**Background**
A toy maker wants a battery toy robot for children of three and over. It drives across the floor, swings its arms, turns its head, flashes and sounds, and has a lit, spinning pattern in its chest. Parents want a toy that plays without help, so it must free itself when it runs into furniture. The maker moulds plastic housings and small gears, and assembles by hand.

**Goals**
- Make 100,000 a year.
- Drive at 0.1 to 0.25 m/s on hard indoor floors.
- Leave a wall or table leg unaided within 6 s.
- Swing each arm through 29 degrees against 20 mN m, and the head through 49 degrees against 5 mN m.
- Show a lit, moving pattern at least 55 mm across.
- Run for 3 hours on one set of cells.

**Constraints**
- With its arms forward, it fits a gift box with 180 mm of width, 170 mm of depth and 240 mm of height inside.
- Mass is at most 700 g with cells, so that a small child can carry it.
- The supply is 3 V from standard household cells, with a rated power of 2.8 W while the lamps are lit.
- A child may hold or twist the arms and head at any time without breaking the drive.
- A toy left running against an obstacle must not overheat.
- It must satisfy EN 71-1 and EN IEC 62115, and survive falls of 850 mm onto a hard floor.
- The cells are reached only with a tool, and opening their compartment leaves no loose small parts.
- Works cost is at most 9 US dollars without cells.
- A mould may have one side action at most. There is no plastic welding line.

**Design reasoning**

Positions below are in millimetres: y runs aft from the neck axis, and z up from the floor.

**What the floor and the child ask**

1. **Load cases.** I plan for 640 g with cells: 631 g from the volumes of the pieces, and about 9 g of leads. That is a weight of 6.3 N. A fall of 0.85 m then brings 0.640 × 9.81 × 0.85 = 5.3 J. The other cases are a blocked drive and an arm or head held by hand.

**Five motions from 2.8 W**

2. **One motor drives everything.** It is a brushed 130 motor, which gives about 0.7 mN m at 7,700 rpm and draws 0.54 A. With 0.3 A for the lamps and 0.1 A for the tone, that makes 0.94 A, or 2.8 W. A second motor's idle current would break the limit, and it would cost more.

3. **Reduction.** Gears of 8:32, 10:40 and 10:40 give 64:1 at an upright main shaft, or 120 rpm. On 24 mm wheels that is π × 24 × 120 / 60 = 151 mm/s. A further 10:40 turns the take-off shaft for arms and head at 30 rpm, and 10:30 turns the chest disc at 40 rpm.

4. **Torque.** At 65% efficiency the main shaft has 0.7 × 64 × 0.65 = 29 mN m.
   - Arms and head at their rated loads ask at most 21.4 mN m of the take-off, or 5.4 at the main shaft.
   - The disc asks about 1.
   - About 22.5 mN m is left for the wheels: 1.9 N of push for a toy that weighs 6.3 N.

5. **Two C cells lie end to end across the base.** The mean current of about 0.72 A takes 2.2 Ah in 3 hours, from cells rated at 7 Ah. AA cells, at about 2.5 Ah under light load, would be flat too soon. D cells weigh about 140 g each and would bring the toy to about 790 g, past the limit of 700; with their contacts they would also fill the base from wall to wall. The C cells' axis is only 20.6 above the floor, which keeps the robot steady.

**Leaving a wall without a sensor**

6. **The drive wheels sit in a turret that swivels about the main shaft.** A bumper with a reversing gear, or a sensor with a second motor, would also work, but both add cost. Here a mitre gear on the main shaft drives a like gear on one wheel. When the wheels are blocked, the locked gears carry the turret round with the shaft until the robot can pull away.

7. **A narrow track makes this work.** The tyres are 16.6 apart. To turn, they scrub at a lever of 8.3; to skid ahead, they slip at the wheel's radius of 12. The turret therefore turns first. With a track of 40 the lever would be 20, and the wheels would skid instead. Even with the whole weight on the turret and a friction of 1.0, scrub takes 6.3 × 8.3 = 52 mN m, against about 95 at motor stall.

8. **The swivel must run freely.** The turret's sleeve is only 5.9 across below and 5.4 above, in two greased journals 22.5 apart, above a steel thrust washer.

**A train that is laid in, not threaded**

9. **The gear case parts in the plane of the upright shafts.** Shafts and pins drop into half bores, with no bearings to buy. The shafts are stepped steel, so each gear pressed on them stops on a shoulder or on the shaft's tip. At stall the 2 mm end of the main shaft sees 16 × 95 / (π × 2³) = 60 MPa in shear. Its overhung mitre gear, with 22 N at 7.2 from the shoulder, adds 32 × 22 × 7.2 / (π × 2³) = 200 MPa in bending; whether the headed steel carries both at that notch is to be worked out before release. Nylon gears run against acetal ones.

10. **The case is screwed to the chassis and to the chest reflector.** The second tie holds the disc's pinion and crown gear in mesh.

**Arms and head that give way**

11. **Cranks and slotted levers.** Throws of 4.7 for the arms and 6.9 for the head work at 15.5 from the lever axes. Before play in slots and journals, they swing the arms through 35.3 degrees and the head through 52.9; the surplus is meant for that play. The collars of the arm levers are only 17 across, so that the crank pins pass them with 0.8 to spare.

12. **Each lever drives through a spring clutch.** A rigid joint would put a child's grip straight on the teeth. In each arm, a 30 N spring loads two friction faces at mean radii of about 5.2 and 3.8. With a friction of 0.2 the clutch slips at 30 × 0.2 × 9 = 54 mN m, well above the 20 that an arm needs. The head's clutch has a wider face, at a mean radius of about 7.3, and slips at 67. With all three clutches slipping, the take-off needs at most 101 of its 116 mN m, so the motor keeps turning.

13. **Lugs stop the head at 29 degrees each way,** because its lamp leads run down through the hollow neck. The crank and its play reach 28.1, so the lugs meet the shells only when the head is forced.

**A body parted through three axes**

14. **Front and rear shell meet in the plane of the neck and shoulder axes.** All three journals become half bores and need no side action. Each shell keeps its one slide for the bottom edge. Walls are 2 thick, in ABS.

15. **The arms are open shells close beside the body.** Their claws reach at most 89 from the shoulder, which keeps the depth under 148 even with an arm forced level ahead.

**Light behind rays**

16. **A 61 mm translucent disc turns 1.2 behind a black film with 20 slits,** lit by two bulbs. The slits end in points 10 from the middle, where the cutting die still leaves webs of 3. A plain disc would glow evenly and seem to stand still. A yellow film with three opaque blades, 60 across and 0.2 thick, is therefore stuck on its front, and darkens each slit twice a second.

**Stall, switch and wires**

17. **Two resettable fuses.** One of 1.1 A on the board is to guard against shorts; like the tone stage, it isn't in the model yet. One of 0.9 A lies on the motor's can, so that heat and current trip it together. The slide switch cuts the supply.

18. **Fourteen leads end in six keyed plugs.** They are long enough to be plugged with the rear shell 100 behind the body. An oval cam on the head's crank closes a leaf switch twice a turn, for lamps and tone.

**Making**

- Housings: injection-moulded ABS.
- Dome and window: moulded polycarbonate, for impact.
- Gears: moulded acetal and nylon, with the teeth in one mould half.
- Shafts and axle: cold-headed steel, knurled under the hubs.
- Contacts: stamped spring steel, nickel plated. Ray film and blades: die-cut PET, the blades self-adhesive.
- Tyres: moulded rubber. Clutch springs: coiled wire.
- Bought: motor, speaker, bulbs, switches, fuses, connectors, pins and screws. One size of tapping screw, 2.6 × 10, serves all 32 places.

**Assembly and service**

1. Press the gears on their shafts. Pass the main shaft through the turret, add its mitre gear and the wheels, and close the turret.
2. Fit the arm cranks to the case halves, lay in the train, line up the timing ribs and screw the case shut.
3. Fit contacts, rear wheels and gearbox to the chassis, and lower the base over them.
4. Stick the blades on the disc, build the chest display into the front shell, slide it on, and screw the gear case to the reflector.
5. Lay arms and head in their half bores, with the forks on the crank pins.
6. Plug in the leads, close the rear shell and drive the shell and chassis screws.
7. Put in the cells. The door hooks in at the front and closes with one captive M3 screw.

For repair, the two rear chassis screws and four shell screws free the rear shell.

**Check against the brief**

- Volume: the processes suit 100,000 a year, but cavities, cycle times and bench hours are still to be worked out.
- Box: met with the arms forward, at 159 wide, under 148 deep and 210 high, in a box of 180, 170 and 240. An arm turned right back makes it 172 deep, so it must be turned forward for packing.
- Mass: met by estimate, 640 g of 700; to be weighed.
- Supply and power: 3 V is met. The 2.8 W isn't shown, as 0.94 A takes all of it, with nothing in hand; if the motor draws more than estimated, lamps or tone must take less.
- Running time: met by the cells' rating; to be tested.
- Speed: met, 0.15 m/s, and about 0.2 when light on new cells, between the limits of 0.1 and 0.25.
- Leaving a wall within 6 s: to be tested. With no grease left, the turret may stick on a very grippy floor against a grippy wall; if it does, its journals need grease pockets.
- Arm and head torque: met, with clutches that slip at about 54 mN m in the arms and 67 in the head, against loads of 20 and 5.
- Arm and head travel: not shown yet. When the load reverses with the motion, the sum passes 29 and 49 degrees by less than one, on estimated play. Play of 0.3 in the arms' slots and 0.2 in the head's grows to about 1.4 and 0.8 at the pins, as levers and cranks shift and tilt in their journals. Half of that comes off each throw, which leaves 2 × asin(4.0 / 15.5) = 29.9 degrees for the arms and 2 × asin(6.5 / 15.5) = 49.6 for the head, to be measured under load; if either falls short, the journals must fit closer. Throws of 4 and 6.5 would leave only about 24.6 and 46.3, and tighter slots would bind more easily.
- Lit pattern: met, 61 across where 55 is asked, with blades that move behind the slits over 60. The middle 20 stays dark, the price of a simple die.
- Forced arms and head: the clutches limit the load on the take-off gear's teeth to 101 / 10 = 10 N. The teeth's strength is to be worked out, and the clutches' wear tested.
- Blocked running: the fuse should trip at 1.1 A by the time the can reaches 70 °C; to be tested. A stalled motor may draw only 1.1 A, and less on tired cells; if the can then grows hotter, a smaller fuse is needed.
- EN 71-1, EN IEC 62115 and falls: to be tested.
- Cell access: met, with a tool and a captive screw.
- Works cost: not costed; parts, moulding and bench time must be added up against the 9 dollars before release. One motor, mechanical steering and plain half bores serve it.
- Mould and bench limits: met, with one slide in each shell, and screws and cement for joining.

The three lamp plugs can be swapped, which is harmless because their circuits are alike. With no sensor, the robot will drive off a table. It could land on a child, which stays open: the pack and instructions must say that it is for use on the floor only, and the toy maker must be asked whether that is enough or an edge sensor is wanted.

design.py (build123d, millimetres) builds the pieces and their assembly, and ends with product, the parts list, where each made piece names the folder of its shop programs. Its other words: bodies: what moves as one, the first standing still; joins: how the copies of a body hold; joints: a tree, each at 0 in the pose drawn; holds_by: the pair that keeps a setting, or hand, or load; flexible: thin and springy; stops: copies that meet at the end of a range; loops: pins that close a linkage; couples: gears, screws, belts and cables; rolls: how it runs on the floor; springs: their two ends; cables: drawn only; order: each copy with the way it comes from, and how far; show: about six seconds of the product at work; along: threaded on before the wire is fixed; bends: pressed aside as the other moves; yearly: how many are made in a year; spec: the ratings, loads, sizes and flows of such a product; turn: leaves its place by turning; drives: what moves each axis. Part 1 of 3:

FILE: design.py
import functools
import math

from build123d import *

# The robot faces -y, so its left arm is at +x. Neck and shoulder axes lie in the plane y = 0, where the body shells part.


def sin(angle):
    return math.sin(math.radians(angle))


def cos(angle):
    return math.cos(math.radians(angle))


def tan(angle):
    return math.tan(math.radians(angle))


UP, DOWN, FORE, AFT, LEFT, RIGHT = (0, 0, 1), (0, 0, -1), (0, -1, 0), (0, 1, 0), (1, 0, 0), (-1, 0, 0)
SIDES = (1, -1)
STANDING = (Align.CENTER, Align.CENTER, Align.MIN)
HANGING = (Align.CENTER, Align.CENTER, Align.MAX)

# Mouldings and screws
DRAFT, BOSS_DRAFT, WINDOW_LEAN = 0.6, 1.2, 4
THIN = 1.5  # wall of the small mouldings
SCREW_D, SCREW_L, PILOT, CLEAR, BOSS = 2.6, 10, 2.15, 2.9, 5.6  # one size of tapping screw throughout
SHAFT, SHAFT_BARREL, SHAFT_TIP, AXLE_D, AXLE_BARREL = 2, 3, 1.6, 3, 4  # stepped steel shafts, knurled 0.14 larger under each hub
STUB_D, KEY_D, KEY_FLAT, KEY_L = 3.6, 2.9, 0.8, 5  # shafts that are moulded on their piece, and their flatted ends
LEAD_IN, PRESS, RUN, LOOSE_RUN, HUB, WIDE_HUB = 0.3, 0.02, 0.15, 0.2, 5.4, 6.4  # the fits are on the diameter

# Base
SKIRT_Z, DECK_Z, BASE_WALL = 5, 39, 1.8
BASE_X, BASE_FRONT, BASE_REAR, BASE_DRAFT, BASE_ROLL = 67, -82, 58, 4, 11
TOE_CORNER, HEEL_CORNER, TOE_X, TOE_EDGE, TOE_RECESS = 20, 14, 6.5, 6, 8
HEEL_RECESS = 2.5
BEAD, BEAD_H = 1, 5.5
DECK_UNDER = DECK_Z - BASE_WALL
POSTS = [(side * x, y) for x, y in ((40, -65.5), (30, 36)) for side in SIDES]  # screws through chassis and base into the body
POST_D, SHELL_BOSS_H = 9.6, 8

# Chassis, cell bay and wheels
FLOOR_Z, FLOOR_TOP = 7.5, 9.3
CELL_D, CELL_L, CELL_CAP = 26.2, 50, 1.8  # IEC R14, size C
BAY_Y, BAY_X, BAY_W, HOLDER_X = 13, 53.5, 27.2, 50.8
CELL_STOP_Y, CELL_STOP_T, CELL_STOP_LEAD = 9.3, 1.8, 15
FINGER_W, FINGER_Y, FINGER_H, TAG_WINDOW = 22, 36.6, 21, (9.5, 9)  # a notch behind the cells, and an opening round each solder tag
CELL_Z = FLOOR_Z + CELL_D / 2
DOOR_T, DOOR_LAP, DOOR_RIB, DOOR_RIBS_H, HOOK_X, HOOK_Y, HOOK_W, HOOK_TOE, HOOK_POST = 1.8, 1.3, 1.4, (4, 5.5), 36, -10, 16, 2.8, (0.4, 2)
DOOR_SCREW_Y, DOOR_SCREW_D, DOOR_SCREW_L, DOOR_SCREW_CLEAR, SCREW_FLOAT, KEEPER_D, KEEPER_T, INSERT_D, INSERT_L = 41.5, 3, 12, 3.4, 4.5, 6, 0.5, 4, 4
INSERT_TOP = FLOOR_Z - DOOR_T + DOOR_SCREW_L
WHEEL_D, WHEEL_W, RIM_D, TYRE_W, TYRE_BORE = 24, 6, 20, 3.8, 19.4
AXLE_Z = WHEEL_D / 2
REAR_X, REAR_Y, REAR_HUB, REAR_PIN = 44, 41, 7.2, 12
CONTACT_T, CONTACT_W, CONTACT_L, CONTACT_Z, BARB, BARB_AT = 0.25, 16.4, 22.6, 8, 0.55, 18
TAG_W, TAG_L, TAG_HOLE = 3, 5, 1.5
TONGUE_ROOT, TONGUE_W, TONGUE_L, TONGUE_TAIL, TONGUE_R, TONGUE_RISE, TONGUE_BACK, TONGUE_GAP = 2.5, 7, 11.5, 3.2, 1, 14.5, 55, 0.8  # its tail meets the wall before it is overbent
CONTACT_X = CELL_L + CONTACT_T + (2 * TONGUE_R + CONTACT_T) * (1 - cos(TONGUE_RISE)) + TONGUE_L * sin(TONGUE_RISE)

# Body
WALL, TOP_Z, TOP_X, WAIST_Z, WAIST_X, TOP_CORNER, EDGE = 2, 154, 48.6, 54, 56.2, 10, 3.5
SIDE_R = (TOP_Z - WAIST_Z) ** 2 / (2 * (WAIST_X - TOP_X))  # the sides bulge on this radius
SIDE_DRAFT, TOP_SLOPE = 1.2, 4
BELLY_Y, BELLY_LEAN, LEDGE_Z, LEDGE_SLOPE = -73, 10, 74.5, 11
CHEST_Y, CHEST_Z, CHEST_LEAN, FRAME = -40.8, 111.6, 16, 1.5
CHEST = Plane((0, CHEST_Y, CHEST_Z), x_dir=LEFT, z_dir=(0, -cos(CHEST_LEAN), sin(CHEST_LEAN)))  # the sunk panel, at the middle of the window
PANEL = [(49.8, -45), (43, 36)]  # its edge, half width and height on CHEST
GROOVES, GROOVE_W, GROOVE_PITCH, GROOVE_LOW, GROOVE_X, GROOVE_SLANT, GROOVE_RING = 8, 2.2, 3, -33, 46.8, 3, 40
STEP_Y, STEP = 16, 1.3
BACK_Y = 44
SHELL_SCREWS = [(side * x, y, z) for x, y, z in ((34, -13, 142), (42, -27, 92)) for side in SIDES]  # where front bosses meet rear tubes
SHOULDER_Z, PAD_R, PAD_X, PAD_BLEND = 126, 22.5, 58.4, 1.5
SLEEVE_D, NECK_D, NECK_SEAT_Z, NECK_SHELF_Z = 15, 22, 154.4, 145.9
HEAD_STOP, STOP_X, STOP_Y, STOP_H = 29, 7.9, 13, 4  # two lugs under the head meet the sides of a notch in each shell, also when the head is pulled up
WIRE_D, CLIP_X, CLIP_Y, CLIP_Z = 1.2, 26, 38, 112
SPEAKER_D, SPEAKER_Z, SPEAKER_Y, GRILLE_PITCH = 40, 122, 41, 3.6

# Chest display, measured along the normal of CHEST
BEZEL_D, BEZEL_OPEN, BEZEL_H, BEZEL_ROUND, WINDOW_CROWN = 75, 63, 8.3, 3, 10.2
RAYS, SLIT_ANGLE, SLIT_TO = 20, 7.5, 30.5
SLIT_FROM, SLIT_FULL = 10, 17  # the slits run out in points, short of the middle, where the die leaves webs of 3
BEZEL_SCREW_R, BEZEL_SCREW_START, BEZEL_NOTCH = 34.3, 30, 5.4
MASK_D, MASK_U, MASK_T, WINDOW_T, MASK_POST_R = 69, 5, 0.3, 1.4, 33
BEZEL_LIP_U = MASK_U + MASK_T + WINDOW_T
DISC_D, DISC_U, DISC_T = 61, 2.6, 1.2
BLADES, BLADE_HUB, BLADE_TO, BLADE_T = 3, 9, 30, 0.2  # the film on the disc; its hub hides behind the mask's dark middle
CHEST_HOLE, DISH_U, BEARING_U, LAMP_X, LAMP_U = 56, -5.5, (-9.4, 1.8), 17, -12
MOUNT_X, MOUNT_V, MOUNT_U = 20, -17, -16  # where the gear case is screwed to the reflector
BULB_D, BULB_L, BULB_SLEEVE = 4, 10, 5

# Arms, drawn as the left one stands: x toward the back, y up, z outward from the open side
ARM_X, DRUM_D, DRUM_H, DRUM_LIP, LIMB_H, CLAW_H = 60.6, 32, 13.5, 1.5, 12.2, 14.2
DRUM_RIM, DRUM_RIM_H = 1, 1.2
UPPER_ANGLE, UPPER_L, UPPER_W, ELBOW_R = 232, 32.5, 20, 11
ELBOW = (UPPER_L * cos(UPPER_ANGLE), UPPER_L * sin(UPPER_ANGLE))
FOREARM = [(-27.5, -15.8), (-60, -14), (-60, -42.4)]  # crook of the elbow, top and underside of the wrist
CLAW, CLAW_D, CLAW_BORE, CLAW_GAP, CLAW_TIP, CLAW_ANGLE = (-66.5, -28.4), 33, 22, 13, 12.5, 166
FIN_AT, FIN_W, FIN_T, FIN_H = 17.8, 24.6, 1.4, 15.4
PENTAGON_R, PENTAGON_H, PENTAGON_ANGLE = 14.4, 17, 152
BUTTON_D, BUTTON_H, WELL_D, WELL_H = 9, 16.8, 18, 11.2
RIBS, RIB_PITCH, RIB_AT, RIB_L, RIB_H = 8, 2.7, (-46, -27.2), 10.5, 17
ARM_FLOOR, WEB_ANGLE, LIMB_WALL = PENTAGON_H - 2.3, 39, 1.8
SPRING_D, SPRING_WIRE, SPRING_COILS, SPRING_FREE, SPRING_L, WASHER_T = 8.6, 1, 5, 16, 9.5, 0.8
SPRING_X = ARM_X + ARM_FLOOR - THIN - SPRING_L
FORK_X, FORK_T, FORK_L, SLEEVE_STEP_X, PIN_D, PIN_SLOT = 44, 2, 23.2, 48.8, 3, 3.3

# Collar, dome and head
COLLAR_D, COLLAR_Z, COLLAR_TOP, COLLAR_ROUND, DOME_D, DOME_TOP = 82, 155.5, 175.3, 6, 65, 210
DOME_Z, DOME_FLANGE, COLLAR_SCREW_R, PLATE_Z, PLATE_FLAT = 169, 70, 36.6, 158.2, 38.2
HEAD_Z = PLATE_Z + THIN
NECK_Z, NECK_LEVER_T, NECK_FORK_L, LEAD_Y, LEAD_HOLE = 144.6, 2.4, 25, 7.8, 2.8
NECK_SPRING_Z = PLATE_Z - THIN - SPRING_L
HEAD_STEPS = [(22.6, 196.6, 2, 5), (21.8, 196, 5.5, 4.2), (21, 195.3, 9.5, 3)]  # half width, top, depth from the seam, corner
BROW, FACE_Y, FACE_BEVEL = (19.3, 194, 13, 2.2), 15, 3.2
EYE_X, EYE_Z, EYE_D, EYE_H, GOGGLE_R, GOGGLE_Y, NOTCH_Z = 9.4, 183.5, 11, 6.6, 6.8, 17.4, 180.6
GOGGLE_FLARE, CREST = 0.9, (23.2, 197.1, 0.8, 5.4)
EYE_SPIGOT = 7.4
MOUTH_Z, MOUTH_H, MOUTH_DEPTH, TEETH, TOOTH_PITCH = 173.4, 5.4, 0.55, 8, 2.5
EAR_X, EAR_R, EAR_TOP = 20.5, 5, 182
PLINTH_X, PLINTH_Y, PLINTH_TOP, FINS, FIN_PITCH, FINS_X, FINS_R = (-15, 1), 7, 198, 5, 2.25, -5.8, 4.8
KNOB_X, KNOB_D, KNOB_TOP, KNOB_DISC, KNOB_DISC_TOP = 9, 5.4, 201.8, 9, 197.4
HEAD_PIN_X, HEAD_PIN_Z, HEAD_PEG_X, HEAD_PEG_HOLE, HEAD_GATE_X, HEAD_LAMP_Z, LAMP_TUBE, LAMP_NOTCH = 12, 170, 14.5, 2.5, 8, 174, 6.8, 8.6

# Gear train: 8:32 and twice 10:40 to the main shaft (64:1), then 10:40 to the take-off (256:1) and 10:30 to the disc (192:1)
MODULE, DISC_MODULE, MITRE_MODULE, BACKLASH = 0.5, 0.6, 0.8, 0.12
MOTOR_TEETH, CROWN_TEETH, PINION_TEETH, WHEEL_TEETH, DISC_TEETH, MITRE_TEETH = 8, 32, 10, 40, 30, 12
MOTOR_SHIFT, PINION_SHIFT, PINION_TIP, WHEEL_TIP = 0.4, 0.3, 1.2, 0.7  # in modules, from the pitch circle
MAIN_Y = -28
TAKE_OFF_Y = MAIN_Y + MODULE * (PINION_TEETH + WHEEL_TEETH) / 2
CROWN_Y = TAKE_OFF_Y + MODULE * (PINION_TEETH + WHEEL_TEETH) / 2
MOTOR_Y, MOTOR_Z, MOTOR_D, MOTOR_FLATS, MOTOR_L, MOTOR_BOSS, MOTOR_TAB, MOTOR_TAB_X = 10.2, 49, 20.1, 15.1, 25, 6.1, 3, 6.6  # 130 can
MOTOR_ROOM, MOTOR_CRADLES, MOTOR_NOSE, MOTOR_WINDOW = 0.5, (4, 17), 9, (10.2, 11.2)  # the cradles take cans to 20.4 by 15.4
TERMINAL_Y = MOTOR_Y + MOTOR_L + MOTOR_TAB - 0.6
FUSE_D, FUSE_T, FUSE_AT, FUSE_PITCH, FUSE_LEG = 7.4, 3, 10.5, 5.1, 0.5
MOTOR_PINION_HUB, MOTOR_PINION_L = 2.8, 6.2
CROWN_Z, CROWN_WEB_Z, CROWN_PINION_Z = 43.75, 44.4, (51.6, 56)  # each gear's lower end, then its teeth
MIDDLE_Z, MIDDLE_WHEEL_Z, MIDDLE_TOP = 52, (52.5, 54.9), 62
MAIN_Z, MAIN_WHEEL_Z, MAIN_PINION_Z = 57.5, (58, 60.6), (66, 73.5)
TAKE_OFF_Z, TAKE_OFF_WHEEL_Z = 66.5, (67, 69.8)
DISC_PINION_Z, DISC_PINION_L, END_PLAY = 95.3, 6.2, 0.3
DISC_CROWN_U = (CHEST_Y - MAIN_Y + DISC_MODULE * (PINION_TEETH - DISC_TEETH * sin(CHEST_LEAN)) / 2) / cos(CHEST_LEAN)
MITRE_FACE, MITRE_R, MITRE_BACK = (3, 5.5), 5.2, 11.45  # from the apex; the teeth press each gear back on its thrust face, so its end play lies ahead
GEAR_PIN = 16  # crown and middle gear run loose on plain pins
GEAR_PINS = [(CROWN_Y, (CROWN_Z + CROWN_PINION_Z[1] - GEAR_PIN) / 2), (TAKE_OFF_Y, (MIDDLE_Z + MIDDLE_TOP - GEAR_PIN) / 2)]
ARM_THROW, HEAD_THROW, CRANK_X, CRANK_FACE, CAM_Z, CAM_R = 4.7, 6.9, 33.3, 43.4, 135.2, (9.8, 7.3)
TIP_L = 5  # each shaft as (diameter, from, to): gears stop on the barrel's shoulders or on the tip, and pass no knurl but their own
MAIN_SHAFT = [(SHAFT, AXLE_Z + MITRE_FACE[0], AXLE_Z + MITRE_BACK), (SHAFT_BARREL, AXLE_Z + MITRE_BACK, MAIN_Z), (SHAFT, MAIN_Z, DISC_PINION_Z - 0.5), (SHAFT_TIP, DISC_PINION_Z, DISC_PINION_Z + TIP_L)]
TAKE_OFF_SHAFT = [(SHAFT, TAKE_OFF_WHEEL_Z[0], MAIN_PINION_Z[1]), (SHAFT_BARREL, MAIN_PINION_Z[1], SHOULDER_Z - MITRE_BACK), (SHAFT, SHOULDER_Z - MITRE_BACK, CAM_Z - 0.5), (SHAFT_TIP, CAM_Z, CAM_Z + TIP_L)]
ARM_POSE, HEAD_POSE = 9.5, 5

# Gear case and turret
CASE_X, CASE_Z, NOSE_Z, CASE_TOP, CASE_REAR = 13, 37, 27.6, 134.5, 36.9
CASE_OUTLINE = [(-35, NOSE_Z), (-21, NOSE_Z), (-21, CASE_Z), (CASE_REAR, CASE_Z), (CASE_REAR, 61), (8.6, 61), (8.6, 59), (-2.6, 59), (-2.6, CASE_TOP),
                (-23, CASE_TOP), (-23, 94.7), (-31.5, 94.7), (-31.5, 75.8), (-40.8, 75.8), (-40.8, CASE_Z), (-35, CASE_Z)]
CASE_SHELVES = [((-36, -20), (37.7, 39.3)), ((-7, 9.2), (41.7, 43.7)), ((-3.7, -2.3), (40.7, 43)), ((-6, 0), (56.3, 58.7)), ((-40, -12), (49.9, 51.7)), ((-16.2, -14.8), (47.9, 51)),
                ((-40, -24.5), (55.6, 57.2)), ((-19, -12), (62.3, 64.1)), ((-16.2, -14.8), (63, 66.2)), ((-32, -3.4), (73.8, 75.2)), ((-30.7, -22.2), (92.3, 94)),
                ((-22.2, -3.4), (112.9, 114.5)), ((-22.2, -9), (132.1, 133.8))]
CASE_EARS = [((-43.8, 50), 0), ((-34.5, 85), 0), ((0.4, 112), 180), ((22, 64), 270)]  # screw, and the way to the wall
CASE_PILOTS = [CASE_EARS[0][0], CASE_EARS[2][0]]
CASE_FEET, FOOT_Z, FOOT_T, EAR_T = [(21, -7.5), (18, 33.5)], 37.3, 1.8, 2.6
LEAF_X, LEAF_Y, LEAF_Z, LEAF_BLOCK, LEAF_BLADES, LEAF_ROOT, LEAF_L = 6.5, 2, 137.3, 4, (8, 9), 3.5, 17
LEAF_H, LEAF_CHEEK, LEAF_GUSSET = 4.8, 1.5, 13
TURRET_D, TURRET_Z, TURRET_TOP, TURRET_RIB_X, TURRET_SCREW_Y, TURRET_WELL_Z = 48, 4, 26.6, 12.7, 15, 8.1
TURRET_SLEEVE, TURRET_SLEEVE_TOP = (5.9, 5.4), 51.6  # a thin sleeve in two greased journals far apart, and a narrow track, let it swivel with little drag
THRUST_BORE, THRUST_D, THRUST_T, DRIVE_WHEEL_X, DRIVE_RIM, WHEEL_HUB_L, AXLE_END = 6, 12, 0.5, 6.2, (4, 5), 5.5, 14.2
AXLE = [(AXLE_D, -AXLE_END, -DRIVE_WHEEL_X), (AXLE_BARREL, -DRIVE_WHEEL_X, MITRE_FACE[0]), (AXLE_D, MITRE_FACE[0], AXLE_END)]

# Sound board (x across, y down, parts toward the rear wall), speaker and switch
BOARD_W, BOARD_H, BOARD_T, BOARD_Y, BOARD_Z, BOARD_SCREW_X = 60, 32, 1.6, 32.1, 82, 26
BOARD = Plane((0, BOARD_Y, BOARD_Z), x_dir=LEFT, z_dir=AFT)
XH, PH = (2.5, 1, 4.9, 5.75, 7, 9.8), (2, 0.8, 3.9, 4.5, 6, 8)  # JST XH and PH: pitch, hole, length past the end pins, width, height, height with the plug
SOCKETS = {"cells": (XH, 2, (-18, 12.5)), "gearbox": (PH, 4, (11, 12.5)), "speaker": (PH, 3, (20, -12.5)),  # series, ways, place: a plug fits no socket of another circuit
           "left lamp": (PH, 2, (-4, -12.5)), "right lamp": (PH, 2, (-13, -12.5)), "head lamp": (PH, 2, (-22, -12.5))}
PADS = {name: [(x + series[0] * (k - (ways - 1) / 2), y) for k in range(ways)] for name, (series, ways, (x, y)) in SOCKETS.items()}
SOCKET_WALL, SOCKET_FLOOR = 0.5, 1.6
SPEAKER_H, SPEAKER_RIM, SPEAKER_RIM_H, SPEAKER_TRAY, SPEAKER_FLOOR, SPEAKER_CUP, SPEAKER_VENT, SPEAKER_TAG_X, SPEAKER_TAG_R = 5.5, 2.6, 0.7, 3, 32.6, 17, 3.5, 1.7, 12.4
SWITCH_AT, SWITCH_BODY, SWITCH_LEVER, SWITCH_TRAVEL, SWITCH_PITCH, SWITCH_HOLE = (-6, 5), (12.7, 6.9, 8), (4, 3, 4), 4, 4.7, 1.6


# Features that the mouldings share

def peg(at, d, h, way=UP, draft=DRAFT, mode=Mode.ADD):
    """A round boss or hole, d across where it starts, that narrows along way."""
    with Locations(Plane(at, z_dir=way)):
        if draft:
            Cone(d / 2, d / 2 - h * tan(draft), h, align=STANDING, mode=mode)
        else:
            Cylinder(d / 2, h, align=STANDING, mode=mode)


def bore(at, d, h, way=UP, draft=0):
    peg(at, d, h, way, draft, Mode.SUBTRACT)


def lead_in(at, d, way=UP):
    """The chamfer at the mouth of a bore."""
    bore(at, d + 2 * LEAD_IN, 2 * LEAD_IN, way, 45)


def pilot_hole(at, depth, way=UP):
    """The tapered hole that a tapping screw cuts its thread in."""
    bore(at, PILOT, depth, way, 0.8)


def block(xs, ys, zs, way=UP, draft=DRAFT, mode=Mode.ADD):
    """A rib or pocket between these limits at its root, that narrows along way."""
    spans, k = [sorted(xs), sorted(ys), sorted(zs)], [abs(v) for v in way].index(1)
    root = [(a + b) / 2 for a, b in spans]
    root[k] = spans[k][way[k] < 0]
    sizes = [b - a for a, b in spans]
    with BuildSketch(Plane(root, x_dir=[AFT, UP, LEFT][k], z_dir=way)) as outline:
        Rectangle(sizes[(k + 1) % 3], sizes[(k + 2) % 3])
    extrude(outline.sketch, sizes[k], taper=draft, mode=mode)


def clutch_boss(z):
    """The boss that hangs from z through a lever's floor and its spring; screw and washer seat on its end."""
    peg((0, 0, z), BOSS, THIN + SPRING_L, DOWN, BOSS_DRAFT)
    pilot_hole((0, 0, z - THIN - SPRING_L), THIN + SPRING_L)


def key_outline(less):
    with BuildSketch() as key:
        Circle((KEY_D - less) / 2)
        with Locations((KEY_FLAT - less / 2, 0)):
            Rectangle(KEY_D, KEY_D, align=(Align.MIN, Align.CENTER), mode=Mode.SUBTRACT)
    return key.sketch


def stub_shaft(top, shoulder):
    """A moulded shaft that hangs from top; its end, past the shoulder, has a flat toward +x."""
    peg((0, 0, top), STUB_D, top - shoulder, DOWN)
    extrude(Pos(0, 0, shoulder) * key_outline(0), KEY_L, dir=DOWN)
    chamfer(edges().group_by(Axis.Z)[0], LEAD_IN)


def stub_journal(at, length, way):
    bore(at, STUB_D + LOOSE_RUN, length, way, DRAFT)
    lead_in(at, STUB_D + LOOSE_RUN, way)


def key_bore(z, depth, way):
    """The flatted bore that is pressed on the end of a moulded shaft."""
    extrude(Pos(0, 0, z) * key_outline(0.06), depth, dir=way, mode=Mode.SUBTRACT)
    chamfer(faces().sort_by(Axis.Z)[0 if way == UP else -1].inner_wires()[0].edges(), LEAD_IN)


def about(middle, width):
    return middle - width / 2, middle + width / 2


def turned(points, rounds=(), mode=Mode.ADD):
    """A profile of (radius, height) revolved about z; rounds lists (corner, radius)."""
    with BuildSketch(Plane.XZ) as profile:
        Polygon(*points, align=None)
        for corner, radius in rounds:
            fillet(profile.vertices().sort_by_distance(points[corner])[0], radius)
    revolve(profile.sketch, Axis.Z, mode=mode)


def seam(way):
    """The plane y = 0, facing fore or aft, with z up in its sketches."""
    return Plane((0, 0, 0), x_dir=(-way[1], 0, 0), z_dir=way)


def round_places(radius, count, start):
    return [(radius * cos(start + 360 * k / count), radius * sin(start + 360 * k / count)) for k in range(count)]


# Base and chassis

def foot_plan(inset):
    with BuildSketch() as plan:
        corners = [(TOE_X + inset, BASE_FRONT + inset), (BASE_X - inset, BASE_FRONT + inset), (BASE_X - inset, BASE_REAR - inset), (TOE_X + inset, BASE_REAR - inset)]
        Polygon(*corners, align=None)
        for corner, radius in zip(corners, (TOE_EDGE, TOE_CORNER, HEEL_CORNER, TOE_EDGE)):
            fillet(plan.vertices().sort_by_distance(corner)[0], radius - inset)
    return plan.sketch


@functools.cache
def base_body(inset):
    """The two feet and the web between them, as a solid; inset gives the room inside."""
    height = DECK_Z - SKIRT_Z - inset
    with BuildPart() as body:
        with BuildSketch(Plane.XY.offset(SKIRT_Z)) as plan:
            with Locations((0, (BASE_FRONT + BASE_REAR) / 2)):
                Rectangle(2 * (BASE_X - inset), BASE_REAR - BASE_FRONT - 2 * inset)
            fillet(plan.vertices().group_by(Axis.Y)[0], TOE_CORNER - inset)
            fillet(plan.vertices().group_by(Axis.Y)[-1], HEEL_CORNER - inset)
        extrude(amount=height, taper=BASE_DRAFT)
        fillet(body.edges().group_by(Axis.Z)[-1], BASE_ROLL - inset)
        split(bisect_by=Plane((TOE_X + inset, 0, SKIRT_Z), z_dir=(cos(1), 0, sin(-1))))
        fillet(body.faces().sort_by(Axis.X)[0].edges().filter_by(lambda edge: edge.center().Z > SKIRT_Z + 1), TOE_EDGE - inset)
        mirror(about=Plane.YZ)
        with BuildPart():
            block(about(0, 40), (BASE_FRONT + TOE_RECESS + inset, BASE_REAR - HEEL_RECESS - inset), (SKIRT_Z, SKIRT_Z + height - 0.3), draft=BASE_DRAFT)
            fillet(edges().group_by(Axis.Z)[-1].filter_by(Axis.X), BASE_ROLL - inset)
    return body.part


def make_base():
    with BuildPart() as fittings:
        for x, y in POSTS:
            peg((x, y, DECK_Z), POST_D + 2.4, BASE_WALL + 2, DOWN)  # socket for a chassis post
            bore((x, y, DECK_UNDER - 2), POST_D - 0.2, 2, draft=3)
        for x in (side * REAR_X + cheek * (REAR_HUB / 2 + 1.5) for side in SIDES for cheek in SIDES):
            block(about(x, 1.7), (REAR_Y - 4, BASE_REAR + 2), (AXLE_Z + SHAFT / 2, DECK_Z), DOWN)  # bears on a rear wheel's pin
        add(base_body(BASE_WALL / 2), mode=Mode.INTERSECT)
    with BuildPart() as base:
        extrude(Pos(0, 0, SKIRT_Z) * foot_plan(-BEAD), BEAD_H, taper=1)
        fillet(base.edges().group_by(Axis.Z)[-1], 0.9)
        mirror(about=Plane.YZ)
        add(base_body(0))
        add(base_body(BASE_WALL), mode=Mode.SUBTRACT)
        add(fittings.part)
        with BuildSketch(Plane.XY.offset(DECK_UNDER - 1)) as opening:  # for the mechanism
            with Locations((0, -12.5)):
                Rectangle(97, 85)
            with Locations((0, 30)):
                Rectangle(46, 21)
            fillet(opening.vertices(), 2)
        extrude(amount=4, mode=Mode.SUBTRACT)
        for x, y in POSTS:
            bore((x, y, DECK_UNDER), CLEAR, BASE_WALL)
    return base.part


@functools.cache
def bay_body(grow):
    """The room of the cells, with a notch behind them where a finger hooks over both."""
    with BuildPart() as bay:
        with BuildSketch(Plane.YZ), Locations((BAY_Y, FLOOR_Z)):
            Trapezoid(BAY_W + 2 * grow, CELL_D + 0.4 + grow, 90 - DRAFT, align=(Align.CENTER, Align.MIN))
            fillet(vertices().group_by(Axis.Y)[-1], CELL_D / 2 - 0.3 + grow)
        extrude(amount=2 * BAY_X, both=True)
        block(about(0, 2 * (BAY_X + grow)), about(BAY_Y, 2 * BAY_W), (FLOOR_Z, DECK_Z), mode=Mode.INTERSECT)
        block(about(0, FINGER_W + 2 * grow), (BAY_Y, FINGER_Y + grow), (FLOOR_Z, FLOOR_Z + FINGER_H + grow))
    return bay.part


def door_outline(grow):
    with BuildSketch() as outline:
        with Locations((0, BAY_Y)):
            Rectangle(2 * (BAY_X + 2.5), BAY_W + 2 * DOOR_LAP)
        with Locations((0, BAY_Y)):
            Rectangle(FINGER_W + 2 * DOOR_LAP, DOOR_SCREW_Y + 4.5 - BAY_Y, align=(Align.CENTER, Align.MIN))
        fillet(outline.vertices(), 2.5)
        if grow:
            offset(amount=grow)
    return outline.sketch


def cell_marks():
    """The outline of each cell, with plus and minus, as the bay's roof shows them."""
    with BuildSketch(Plane.XY.offset(CELL_Z)) as marks:
        with Locations(*[(side * (CELL_L / 2 - 1), BAY_Y) for side in SIDES]):
            Rectangle(30, 10)
            Rectangle(28, 8, mode=Mode.SUBTRACT)
            with Locations((15.5, 0)):
                Rectangle(3, 4)
            with Locations((10, 0), (-10, 0)):
                Rectangle(5, 1)
            with Locations((10, 0)):
                Rectangle(1, 5)
    return marks.sketch


def make_chassis():
    inset = BASE_WALL + 0.6
    with BuildPart() as stops:  # in a fall the cell's shoulder lands on these, before its plus cap flattens the tongue
        for side in SIDES:
            block((HOLDER_X - CELL_CAP, HOLDER_X + 1), about(BAY_Y + side * CELL_STOP_Y, CELL_STOP_T), (FLOOR_Z, DECK_Z), DOWN)
        split(bisect_by=Plane((HOLDER_X + 0.5, 0, FLOOR_Z), z_dir=(cos(CELL_STOP_LEAD), 0, sin(CELL_STOP_LEAD))))
    with BuildPart() as holders:  # a T-slot for each contact
        block((HOLDER_X, BAY_X + 1), about(BAY_Y, CONTACT_W + 4), (FLOOR_Z, DECK_Z), DOWN)
        block((BAY_X - 1.3, BAY_X + 2), about(BAY_Y, CONTACT_W + 1), (FLOOR_Z, DECK_Z), mode=Mode.SUBTRACT)
        block((CELL_L - 1, BAY_X), about(BAY_Y, CONTACT_W - 3), (FLOOR_Z, DECK_Z), mode=Mode.SUBTRACT)
        mirror(about=Plane.YZ)
        add(stops.part)
        add(bay_body(THIN / 2), mode=Mode.INTERSECT)
    with BuildPart() as marks:
        extrude(cell_marks(), CELL_D)
        add(bay_body(0.4), mode=Mode.INTERSECT)
    with BuildPart() as chassis:
        with BuildSketch(Plane.XY.offset(FLOOR_Z)):
            add(foot_plan(inset))
            mirror(about=Plane.YZ)
            with Locations((0, (BASE_FRONT + TOE_RECESS + BASE_REAR - HEEL_RECESS) / 2)):
                Rectangle(40, BASE_REAR - HEEL_RECESS - BASE_FRONT - TOE_RECESS - 2 * inset)
        extrude(amount=FLOOR_TOP - FLOOR_Z, taper=DRAFT)
        peg((0, MAIN_Y, FLOOR_Z), TURRET_D + 2 + 2 * THIN, 5)  # rim of the turret's well
        add(bay_body(THIN))
        for x, y in POSTS:
            peg((x, y, FLOOR_Z), POST_D, DECK_UNDER - FLOOR_Z)
            bore((x, y, FLOOR_Z), POST_D - 2 * THIN, DECK_UNDER - FLOOR_Z - THIN, draft=DRAFT)
            bore((x, y, FLOOR_Z), CLEAR, DECK_UNDER)
        for x, y in ((side * x, y) for x, y in CASE_FEET for side in SIDES):  # pillars under the gear case
            peg((x, y, FLOOR_Z), 7.8, 19)
            peg((x, y, FLOOR_Z + 19), BOSS, FOOT_Z - FLOOR_Z - 19)
            bore((x, y, FLOOR_Z), 7.8 - 2 * THIN, 19 - THIN, draft=DRAFT)
            pilot_hole((x, y, FOOT_Z), SCREW_L + 0.8, DOWN)
        peg((0, DOOR_SCREW_Y, FLOOR_Z), KEEPER_D + 3.6, INSERT_TOP - INSERT_L - FLOOR_Z)  # the door screw pulls the insert down on a web, under which its keeper floats
        peg((0, DOOR_SCREW_Y, INSERT_TOP - INSERT_L), 2 * INSERT_D, INSERT_L)
        bore((0, DOOR_SCREW_Y, FLOOR_Z), KEEPER_D + 0.6, SCREW_FLOAT + KEEPER_T, draft=DRAFT)
        bore((0, DOOR_SCREW_Y, FLOOR_Z), DOOR_SCREW_CLEAR, DOOR_SCREW_L)
        bore((0, DOOR_SCREW_Y, INSERT_TOP), INSERT_D - PRESS, INSERT_L, DOWN)
        with BuildSketch(Plane.XY.offset(FLOOR_Z)):  # a rim keeps fingernails from the door's edge
            add(door_outline(0.4 + THIN))
            add(door_outline(0.4), mode=Mode.SUBTRACT)
            with Locations((0, BAY_Y - BAY_W / 2)):
                Rectangle(4 * BAY_X, 8, mode=Mode.SUBTRACT)
            with Locations(*[(side * REAR_X, REAR_Y) for side in SIDES]):
                Rectangle(REAR_HUB + 2, WHEEL_D + 4, mode=Mode.SUBTRACT)
        extrude(amount=-DOOR_T)
        for side in SIDES:
            x = side * REAR_X
            block(about(x, REAR_PIN + 2.6), about(REAR_Y, 4.4), (FLOOR_Z, AXLE_Z + SHAFT / 2 - 0.2))  # cheeks for the wheel's pin
            bore((x - REAR_PIN / 2 - 0.1, REAR_Y, AXLE_Z), SHAFT, REAR_PIN + 0.2, LEFT)
            block(about(x, REAR_PIN + 0.2), about(REAR_Y, SHAFT), (AXLE_Z, AXLE_Z + 2), draft=0, mode=Mode.SUBTRACT)
            block(about(x, REAR_HUB + 0.7), about(REAR_Y, WHEEL_D + 0.8), (FLOOR_Z, AXLE_Z + 2), DOWN, mode=Mode.SUBTRACT)
            block(about(side * HOOK_X, HOOK_W + 0.6), (HOOK_Y, HOOK_Y + 6), (FLOOR_Z, FLOOR_TOP), DOWN, mode=Mode.SUBTRACT)
        bore((0, MAIN_Y, FLOOR_Z + 5), TURRET_D + 2.1, 5, DOWN, DRAFT)
        add([bay_body(0), marks.part], mode=Mode.SUBTRACT)
        add(holders.part)
        for side in SIDES:  # each contact's lead comes up through here, soldered to its tag beforehand
            block((side * (BAY_X - TAG_WINDOW[0]), side * (BAY_X - 0.3)), about(BAY_Y, TAG_WINDOW[1]), (CELL_Z + 10, DECK_Z), draft=0, mode=Mode.SUBTRACT)
    return chassis.part


def make_battery_door():
    under, (front, back), rib = FLOOR_Z - DOOR_T, (HOOK_Y + y for y in HOOK_POST), BAY_W / 2 - 0.4 - DOOR_RIB / 2
    with BuildPart() as door:
        extrude(Pos(0, 0, under) * door_outline(0), DOOR_T, dir=UP)
        for side, height in zip((-1, 1), DOOR_RIBS_H):  # ribs in the corners beside the cells, and into the finger notch
            block(about(0, 2 * CELL_L), about(BAY_Y + side * rib, DOOR_RIB), (FLOOR_Z, FLOOR_Z + height))
            block(about(side * (FINGER_W / 2 - 1.2), DOOR_RIB), (BAY_Y + rib, FINGER_Y - 0.6), (FLOOR_Z, FLOOR_Z + DOOR_RIBS_H[1]))
        for side in SIDES:
            across = about(side * HOOK_X, HOOK_W)
            block(across, (front, 0), (under, FLOOR_Z))
            block(across, (HOOK_Y - HOOK_TOE, back), (under, FLOOR_TOP + 0.1 + THIN))  # hook
            block(about(side * HOOK_X, HOOK_W + 1), (front - 2 * HOOK_TOE, front), (under, FLOOR_TOP + 0.1), mode=Mode.SUBTRACT)
        bore((0, DOOR_SCREW_Y, under), DOOR_SCREW_CLEAR, DOOR_T)
    return door.part


def contact_outline():
    """The contact's blank, as (x, y, corner radius): x runs up the bay's end wall."""
    half, tip = CONTACT_W / 2, CONTACT_L + TAG_L
    barb = [(BARB_AT - 0.4, half, 0), (BARB_AT, half + BARB, 0), (BARB_AT + 2, half, 0)]
    return [(0, -half, 0.5), *[(x, -y, r) for x, y, r in barb], (CONTACT_L, -half, 0.5), (CONTACT_L, -TAG_W / 2, 0.3), (tip, -TAG_W / 2, 1),
            (tip, TAG_W / 2, 1), (CONTACT_L, TAG_W / 2, 0.3), (CONTACT_L, half, 0.5), *barb[::-1], (0, half, 0.5)]


def tongue_bends():
    """The lengths that the tongue's two bends take in the flat."""
    return [math.radians(angle) * (TONGUE_R + CONTACT_T / 2) for angle in (TONGUE_RISE, TONGUE_BACK)]


def make_cell_contact():
    length = sum(tongue_bends()) + TONGUE_L + TONGUE_TAIL
    with BuildPart() as contact:
        with BuildSketch() as blank:
            Polygon(*[corner[:2] for corner in contact_outline()], align=None)
            for x, y, radius in contact_outline():
                if radius:
                    fillet(blank.vertices().sort_by_distance((x, y))[0], radius)
            with Locations((TONGUE_ROOT, 0)):
                Rectangle(length + TONGUE_GAP, TONGUE_W + 2 * TONGUE_GAP, align=(Align.MIN, Align.CENTER), mode=Mode.SUBTRACT)
            with Locations((CONTACT_L + TAG_L - TAG_W / 2, 0)):
                Circle(TAG_HOLE / 2, mode=Mode.SUBTRACT)
        extrude(amount=CONTACT_T)
        with BuildSketch(Plane.XZ):
            with BuildLine():
                root = JernArc((TONGUE_ROOT, CONTACT_T / 2), (1, 0), TONGUE_R + CONTACT_T / 2, TONGUE_RISE)
                ramp = PolarLine(root @ 1, TONGUE_L, TONGUE_RISE)
                crest = JernArc(ramp @ 1, ramp % 1, TONGUE_R + CONTACT_T / 2, -TONGUE_BACK)
                PolarLine(crest @ 1, TONGUE_TAIL, TONGUE_RISE - TONGUE_BACK)
            trace(line_width=CONTACT_T)
        extrude(amount=TONGUE_W / 2, both=True)
    return contact.part


def make_rear_wheel():
    hub, tread, r = REAR_HUB / 2, WHEEL_W / 2, WHEEL_D / 2
    with BuildPart() as wheel:
        turned([(0, 0), (r, 0), (r - 0.1, tread), (r - 1.6, tread), (r - 1.7, 0.8), (HUB / 2, 0.8), (HUB / 2 - 0.1, hub), (0, hub)], [(2, 0.8)])
        bore((0, 0, 0), SHAFT + 0.25, hub)
        lead_in((0, 0, hub), SHAFT + 0.25, DOWN)
        mirror(about=Plane.XY)
    return wheel.part


# Body shells

def seam_outline(inset, way):
    """The bulging sides of the body at its seam, run on past top and bottom."""
    with BuildSketch(seam(way)) as outline:
        with Locations((0, DECK_Z - 5)):
            Rectangle(4 * WAIST_X, TOP_Z - DECK_Z + 10, align=(Align.CENTER, Align.MIN))
        for side in SIDES:
            with Locations((side * (WAIST_X - SIDE_R), WAIST_Z)):
                Circle(SIDE_R - inset, mode=Mode.INTERSECT)
    return outline.sketch


@functools.cache
def front_body(inset):
    """Belly, ledge and chest as a solid; inset gives the room inside, which is open below."""
    def chest(z):
        return CHEST_Y + (z - CHEST_Z) * tan(CHEST_LEAN) + (inset or -FRAME) / cos(CHEST_LEAN)

    def belly(z):
        return BELLY_Y - (z - DECK_Z) * tan(BELLY_LEAN) + inset / cos(BELLY_LEAN)

    low, crook = DECK_Z - inset, LEDGE_Z - inset
    brink = crook - (chest(crook) - belly(crook - 4)) * tan(LEDGE_SLOPE)
    brow = TOP_Z - inset + chest(TOP_Z - 2) * tan(TOP_SLOPE)
    with BuildPart() as body:
        extrude(seam_outline(inset, FORE), 85, taper=SIDE_DRAFT)
        with BuildSketch(Plane.YZ) as profile:
            Polygon((0, low), (0, TOP_Z - inset), (chest(brow), brow), (chest(crook), crook), (belly(brink), brink), (belly(low), low), align=None)
            fillet(profile.vertices().sort_by_distance((chest(crook), crook))[0], 1.5 + inset)
        extrude(amount=2 * WAIST_X, both=True, mode=Mode.INTERSECT)
        fillet(body.faces().sort_by(Axis.Z)[-1].edges().filter_by(lambda edge: abs(edge.center().X) > 20), TOP_CORNER - inset)
        front = [edge for face in body.faces() if face.normal_at().Y < -0.15 for edge in face.edges()]
        rim = [edge for edge in front if front.count(edge) == 1 and edge.center().Z > DECK_Z + 1]
        fillet([*rim, body.edges().filter_by(Axis.X).sort_by(Axis.Y)[0]], EDGE - inset)
    return body.part


@functools.cache
def rear_body(inset):
    """The band behind the seam and the narrower back, as a solid."""
    with BuildPart() as body:
        for step, depth, edge in ((0, STEP_Y, 0.8 * (not inset)), (STEP, BACK_Y, EDGE - inset)):
            with BuildPart():
                extrude(seam_outline(inset + step, AFT), depth - inset, taper=SIDE_DRAFT)
                split(bisect_by=Plane((0, 0, TOP_Z - inset - step), z_dir=(0, -sin(SIDE_DRAFT), -cos(SIDE_DRAFT))))
                split(bisect_by=Plane.XY.offset(DECK_Z - inset))
                fillet(faces().sort_by(Axis.Z)[-1].edges().filter_by(lambda e: abs(e.center().X) > 20), TOP_CORNER - inset)
                if edge:
                    fillet(faces().sort_by(Axis.Y)[-1].edges().filter_by(lambda e: e.center().Z > DECK_Z + 1), edge)
    return body.part


def pads(inset, way):
    """The halves of both shoulder pads that lie on this side of the seam; inset gives the pockets in them."""
    lean = way[1] * tan(DRAFT)
    with BuildPart() as pad:
        peg((TOP_X - 6, 0, SHOULDER_Z), 2 * (PAD_R - inset), 20, LEFT, 0)
        split(bisect_by=Plane((PAD_X - inset, 0, 0), z_dir=(-1, -lean, 0)))
        if inset:
            split(bisect_by=Plane((WAIST_X - (SHOULDER_Z - WAIST_Z) ** 2 / (2 * SIDE_R), 0, SHOULDER_Z), z_dir=(1, -lean, (SHOULDER_Z - WAIST_Z) / SIDE_R)))
        else:
            fillet(pad.faces().sort_by(Axis.X)[-1].edges(), 1.5)
        split(bisect_by=seam(way))
        mirror(about=Plane.YZ)
    return pad.part


def half_shell(body, way):
    """What both shells share: the wall, the pads with the shoulders' half bores, the neck's seat, stop and shelf, and two bosses for the chassis screws."""
    reach = way[1] * 90
    with BuildPart() as fittings:
        depth = BACK_Y if way == AFT else 34
        block(about(0, NECK_D + 10), (0, way[1] * depth), about(NECK_SHELF_Z, 1.2 + 2 * depth * tan(DRAFT)), (0, -way[1], 0))
        block(about(0, 0.8 + 2 * depth * tan(DRAFT)), (0, way[1] * depth), (NECK_SHELF_Z, TOP_Z), (0, -way[1], 0))  # ties the shelf to the roof
        for x, y in (post for post in POSTS if post[1] * way[1] > 0):
            block(about(x, BOSS - 0.2), (y - way[1] * BOSS / 2, reach), (DECK_Z, DECK_Z + SHELL_BOSS_H + THIN), way, -BOSS_DRAFT)
            pilot_hole((x, y, DECK_Z), SHELL_BOSS_H)
            block(about(x, 2.6), (y + way[1] * 2.6, y + way[1] * 5.4), (DECK_Z, DECK_Z + SHELL_BOSS_H), draft=BOSS_DRAFT, mode=Mode.SUBTRACT)
        split(bisect_by=Plane.XY.offset(DECK_Z))
        add(body(WALL * 0.65), mode=Mode.INTERSECT)
    with BuildPart() as shell:
        peg((0, 0, TOP_Z - 3), NECK_D + 12, 4, draft=0)
        split(bisect_by=Plane((0, 0, NECK_SEAT_Z), z_dir=(0, -way[1] * tan(DRAFT), -1)))
        split(bisect_by=seam(way))
        add(body(0))
        add(pads(0, way))
        if way == FORE:  # the pads blend into the chest's sides
            round_pad = shell.edges().filter_by(lambda edge: abs(math.hypot(edge.center().Y, edge.center().Z - SHOULDER_Z) - PAD_R) < 0.01)
            fillet(round_pad.filter_by(lambda edge: abs(edge.center().X) < PAD_X - 2.5 and edge.center().Y < -1), PAD_BLEND)
        add([body(WALL), pads(WALL, way)], mode=Mode.SUBTRACT)
        add(fittings.part)
        bore((-PAD_X - 1, 0, SHOULDER_Z), SLEEVE_D + 0.2, 2 * PAD_X + 2, LEFT)
        bore((0, 0, NECK_SHELF_Z - 3), NECK_D + 0.2, 15)
        block(about(0, 2 * STOP_X + 0.2), (0, way[1] * STOP_Y), about(NECK_SEAT_Z, 2 * STOP_H + 1.4), way, mode=Mode.SUBTRACT)  # stops a forced head
    return shell.part


def make_front_shell():
    with BuildPart() as recess:
        with BuildSketch(Plane(CHEST.offset(FRAME + 0.5).origin, x_dir=RIGHT, z_dir=-CHEST.z_dir)) as outline:
            Polygon(*PANEL, *[(-x, y) for x, y in PANEL[::-1]], align=None)
            fillet(outline.vertices().group_by(Axis.Y)[-1], 4.5)
        extrude(amount=FRAME + 0.5, taper=35)
        peg(CHEST.origin, BEZEL_D + 0.4, FRAME + 0.5, CHEST.z_dir, -CHEST_LEAN - 3)
        split(bisect_by=Plane((0, CHEST_Y + (LEDGE_Z - CHEST_Z) * tan(CHEST_LEAN) - FRAME, LEDGE_Z + 0.15), z_dir=(0, -sin(LEDGE_SLOPE), cos(LEDGE_SLOPE))))
    with BuildPart() as posts:  # under the ray mask
        for x, v in round_places(MASK_POST_R, 6, 0):
            peg(CHEST.from_local_coords((x, v, MASK_U)) + Vector(0, MASK_U + 1, 0), 2.4, MASK_U + 2, FORE)
        split(bisect_by=CHEST.offset(MASK_U), keep=Keep.BOTTOM)
    with BuildPart() as bosses:  # for the rear shell's screws
        for x, y, z in SHELL_SCREWS:
            peg((x, y, z), BOSS - 0.2, 20, FORE, -BOSS_DRAFT)
            pilot_hole((x, y, z), 15, FORE)
        split(bisect_by=CHEST.offset(-WALL * 0.75), keep=Keep.BOTTOM)
    with BuildPart() as shell:
        add(half_shell(front_body, FORE))
        add(recess.part, mode=Mode.SUBTRACT)
        with BuildSketch(Plane(CHEST.origin, x_dir=RIGHT, z_dir=-CHEST.z_dir)):
            for k in range(GROOVES):
                v = GROOVE_LOW + k * GROOVE_PITCH
                outer, inner = GROOVE_X - k * GROOVE_PITCH * tan(GROOVE_SLANT), math.sqrt(GROOVE_RING ** 2 - v ** 2)
                with Locations(*[(side * (outer + inner) / 2, v) for side in SIDES]):
                    SlotOverall(outer - inner, GROOVE_W)
        extrude(amount=0.9, taper=24, mode=Mode.SUBTRACT)
        add([posts.part, bosses.part])
        bore(CHEST.offset(-WALL).origin, CHEST_HOLE, WALL, CHEST.z_dir, CHEST_LEAN + 2)
        for x, v in round_places(BEZEL_SCREW_R, 3, BEZEL_SCREW_START):
            bore(CHEST.from_local_coords((x, v, 0)), CLEAR, WALL, -CHEST.z_dir, -CHEST_LEAN - 2)
    return shell.part

def make_rear_shell():  # grille, switch slot and screw wells in its back
    inside = BACK_Y - WALL
    with BuildPart() as shell:
        add(half_shell(rear_body, AFT))
        for x, y, z in SHELL_SCREWS:  # a tube that reaches over each front boss
            depth = BACK_Y - y
            peg((x, y - 1.5, z), 9, depth + 1, AFT, -DRAFT)
            bore((x, y + WALL, z), 6, depth - WALL, AFT, -DRAFT)
            bore((x, y, z), BOSS - 0.1, 1.5, FORE, -5)
            bore((x, y, z), CLEAR, WALL, AFT)
        peg((0, inside, SPEAKER_Z), SPEAKER_D + 3, 3, FORE)
        bore((0, SPEAKER_Y, SPEAKER_Z), SPEAKER_D + 0.3, 3, FORE, -3)
        bore((0, SPEAKER_Y, SPEAKER_Z), SPEAKER_D - 5, inside - SPEAKER_Y, AFT, 3)
        with BuildSketch(seam(AFT).offset(inside)):
            for k in range(-4, 5):
                with Locations((0, SPEAKER_Z + k * GRILLE_PITCH)):
                    SlotOverall(2 * math.sqrt((SPEAKER_D / 2 - 3.5) ** 2 - (k * GRILLE_PITCH) ** 2), 1.9)
            with Locations((-SWITCH_AT[0], BOARD_Z - SWITCH_AT[1])):
                RectangleRounded(SWITCH_LEVER[0] + SWITCH_TRAVEL + 1.4, SWITCH_LEVER[1] + 1.4, 0.6)
        extrude(amount=WALL, taper=4, mode=Mode.SUBTRACT)
        for side in SIDES:
            block(about(side * CLIP_X, 5), (CLIP_Y - 3, inside), about(CLIP_Z, 1.3), FORE, 1)  # forked clip for two wires
            block(about(side * CLIP_X, WIRE_D + 0.1), (CLIP_Y - 3, CLIP_Y + 2), about(CLIP_Z, 3), FORE, -1, Mode.SUBTRACT)
            peg((side * BOARD_SCREW_X, inside, BOARD_Z), BOSS, inside - BOARD_Y - BOARD_T, FORE)
            pilot_hole((side * BOARD_SCREW_X, BOARD_Y + BOARD_T, BOARD_Z), SCREW_L - 1, AFT)
    return shell.part


# Chest display: z is the normal of CHEST

def make_bezel():
    outer, inner, lip = BEZEL_D / 2, BEZEL_OPEN / 2, BEZEL_LIP_U
    with BuildPart() as bosses:
        for x, y in round_places(BEZEL_SCREW_R, 3, BEZEL_SCREW_START):
            peg((x, y, 0), 4.9, lip + 0.3, draft=-BOSS_DRAFT)
        turned([(0, 0), (outer - 0.8, 0), (outer - 0.8, BEZEL_H - 0.6), (0, BEZEL_H - 0.6)], [(2, BEZEL_ROUND - 0.6)], Mode.INTERSECT)
    with BuildPart() as bezel:
        turned([(outer - THIN, 0), (outer, 0), (outer - 0.2, BEZEL_H), (inner + 0.2, BEZEL_H), (inner, lip), (outer - THIN - 0.15, lip)], [(2, BEZEL_ROUND), (3, 0.4), (5, 1.2)])
        add(bosses.part)
        for x, y in round_places(BEZEL_SCREW_R, 3, BEZEL_SCREW_START):
            pilot_hole((x, y, 0), SCREW_L - 2 * WALL + 0.6)
    return bezel.part


def make_window():
    edge, under = BEZEL_OPEN / 2 - 0.2, MASK_U + MASK_T
    with BuildPart() as window:
        with BuildSketch(Plane.XZ):
            with BuildLine():
                rim = Polyline((edge - 0.1, BEZEL_H - 0.6), (edge, under + WINDOW_T), (MASK_D / 2 - 0.05, under + WINDOW_T), (MASK_D / 2, under), (edge - 1.4, under), (edge - 1.6, BEZEL_H - 0.6 - WINDOW_T))
                middle = Line((0, WINDOW_CROWN), (0, WINDOW_CROWN - WINDOW_T))
                for end in (0, 1):
                    TangentArc(middle @ end, rim @ end, tangent=(1, 0))
            make_face()
        revolve(axis=Axis.Z)
        for x, y in round_places(BEZEL_SCREW_R, 3, BEZEL_SCREW_START):  # notches for the bezel's bosses
            bore((x, y, under), BEZEL_NOTCH, WINDOW_T)
    return window.part


def slit(k):
    """The corners of one slit between two rays."""
    middle = 360 * (k + 0.5) / RAYS
    return [(r * cos(middle + side * SLIT_ANGLE / 2), r * sin(middle + side * SLIT_ANGLE / 2)) for r, side in ((SLIT_FROM, 0), (SLIT_FULL, -1), (SLIT_TO, -1), (SLIT_TO, 1), (SLIT_FULL, 1))]


def make_ray_mask():  # a black film under the window: the fixed shutter ahead of the disc
    with BuildPart() as mask:
        with BuildSketch():
            Circle(MASK_D / 2)
            with Locations(*round_places(BEZEL_SCREW_R, 3, BEZEL_SCREW_START)):
                Circle(BEZEL_NOTCH / 2, mode=Mode.SUBTRACT)
            for k in range(RAYS):
                Polygon(*slit(k), align=None, mode=Mode.SUBTRACT)
        extrude(amount=MASK_T)
    return mask.part


def make_chest_disc():  # translucent, and lit from behind
    thrust = BEARING_U[1] + END_PLAY / 2
    with BuildPart() as disc:
        peg((0, 0, DISC_U), DISC_D, DISC_T, draft=0)
        peg((0, 0, DISC_U), WIDE_HUB, DISC_U - thrust, DOWN, 0)
        stub_shaft(thrust, BEARING_U[0] - END_PLAY / 2)
    return disc.part


def make_disc_film():  # opaque blades on the disc's front, which sweep past the slits
    half = 90 / BLADES
    with BuildPart() as film:
        with BuildSketch():
            Circle(BLADE_TO)
            for k in range(BLADES):
                middle = 360 * k / BLADES
                gap = [(BLADE_HUB, middle - half), (DISC_D, middle - half), (DISC_D, middle + half), (BLADE_HUB, middle + half)]
                Polygon(*[(r * cos(angle), r * sin(angle)) for r, angle in gap], align=None, mode=Mode.SUBTRACT)
        extrude(amount=BLADE_T)
    return film.part


def make_reflector():
    hole, back = CHEST_HOLE / 2 - 0.15, -2 * WALL
    with BuildPart() as reflector:
        turned([(0, DISH_U), (hole - 6, DISH_U), (hole - 1.9, -0.4), (hole - 0.55, -0.4), (hole, -WALL), (hole + 2.5, -WALL), (hole + 2.5, back), (hole - 2.8, back), (hole - 5.3, DISH_U - THIN), (0, DISH_U - THIN)])
        with BuildSketch(Plane.XY.offset(back)):
            with PolarLocations(BEZEL_SCREW_R, 3, BEZEL_SCREW_START):
                with Locations((-1.5, 0)):
                    SlotOverall(9.4, 6.4)
                Circle(CLEAR / 2, mode=Mode.SUBTRACT)
        extrude(amount=WALL)
        peg((0, 0, DISH_U), STUB_D + 2 * THIN, BEARING_U[1] - DISH_U)
        peg((0, 0, DISH_U), STUB_D + 2 * THIN, DISH_U - BEARING_U[0], DOWN)
        stub_journal((0, 0, BEARING_U[1]), BEARING_U[1] - BEARING_U[0], DOWN)
        for side in SIDES:  # a bulb lights each half of the disc; its sleeve stops on the floor of the dish
            socket = (side * LAMP_X, 0, LAMP_U)
            peg((side * LAMP_X, 0, DISH_U), BULB_D + 2.8, DISH_U - LAMP_U, DOWN)
            bore(socket, BULB_D + 0.08, BULB_SLEEVE)
            bore(socket, BULB_D - 0.5, DISH_U - LAMP_U)
            lead_in(socket, BULB_D + 0.08)
        for side in SIDES:  # bosses for the gear case, which keep pinion and crown in mesh and pass the turret's load into the body
            peg((side * MOUNT_X, MOUNT_V, back), BOSS + 0.4, back - MOUNT_U, DOWN, BOSS_DRAFT)
            pilot_hole((side * MOUNT_X, MOUNT_V, MOUNT_U), SCREW_L + 1)
    return reflector.part


# Arms

def limb_outline(inset):
    """Upper arm, elbow and forearm."""
    half = UPPER_W / 2
    crook, top, under = FOREARM
    along, across = Vector(cos(UPPER_ANGLE), sin(UPPER_ANGLE)), Vector(sin(UPPER_ANGLE), -cos(UPPER_ANGLE))
    point = along * (UPPER_L + 4.6) - across * half
    with BuildSketch() as limb:
        Polygon(across * half, across * half + along * (UPPER_L - 7.5), crook, top, under, point, -across * half, align=None)
        fillet(limb.vertices().sort_by_distance(point)[0], ELBOW_R)
        if inset:
            offset(amount=-inset * LIMB_WALL / THIN, kind=Kind.INTERSECTION)
    return limb.sketch


def claw_body(inset):
    """The open ring of the hand, its mouth toward +x."""
    height = CLAW_H - inset
    with BuildPart() as claw:
        peg((0, 0, 0), CLAW_D - 2 * inset, height)
        bore((0, 0, 0), CLAW_BORE + 2 * inset, height, draft=-DRAFT)
        block((0, CLAW_D), about(0, CLAW_GAP + 2 * inset), (0, height), draft=-DRAFT, mode=Mode.SUBTRACT)
        block((CLAW_TIP - inset, CLAW_D), about(0, CLAW_D), (0, height), draft=-DRAFT, mode=Mode.SUBTRACT)
        if not inset:
            fillet(claw.edges().filter_by(lambda edge: edge.center().X > 0 and 1 < edge.center().Z < height - 1), 1.1)
            fillet(claw.edges().group_by(Axis.Z)[-1], 0.8)
    return claw.part


@functools.cache
def arm_body(inset):
    """Drum, limb and claw as a solid; inset gives the room inside."""
    with BuildPart() as body:
        extrude(limb_outline(inset), LIMB_H - inset, dir=UP, taper=DRAFT)
        if not inset:
            fillet(body.edges().group_by(Axis.Z)[-1], 0.7)
        bore((*CLAW, 0), CLAW_BORE + 2 + 2 * inset, LIMB_H, draft=-DRAFT)
        with Locations(Location(CLAW, CLAW_ANGLE)):
            add(claw_body(inset))
        peg((0, 0, 0), DRUM_D - 2 * inset, DRUM_H - inset, draft=1)
        for height, less in ((DRUM_H, 0), (PENTAGON_H, 0.2)):
            with BuildSketch(Plane.XY.offset(height - inset)):
                RegularPolygon(PENTAGON_R - less - inset / cos(36), 5, rotation=PENTAGON_ANGLE)
        loft(ruled=True)
        bore((*ELBOW, WELL_H - inset), WELL_D + 2 * inset, LIMB_H - WELL_H, draft=-5)
        with BuildPart():
            peg((*ELBOW, WELL_H - inset), BUTTON_D - 2 * inset, BUTTON_H - WELL_H, draft=2)  # cored from behind
            fillet(edges().group_by(Axis.Z)[-1], 0.6)
        block(about(RIB_AT[0], RIB_L - 3 - 2 * inset), about(RIB_AT[1], RIBS * RIB_PITCH - 1.2 - 2 * inset), (LIMB_H - inset, RIB_H - 1.3 - inset), draft=3)
    return body.part
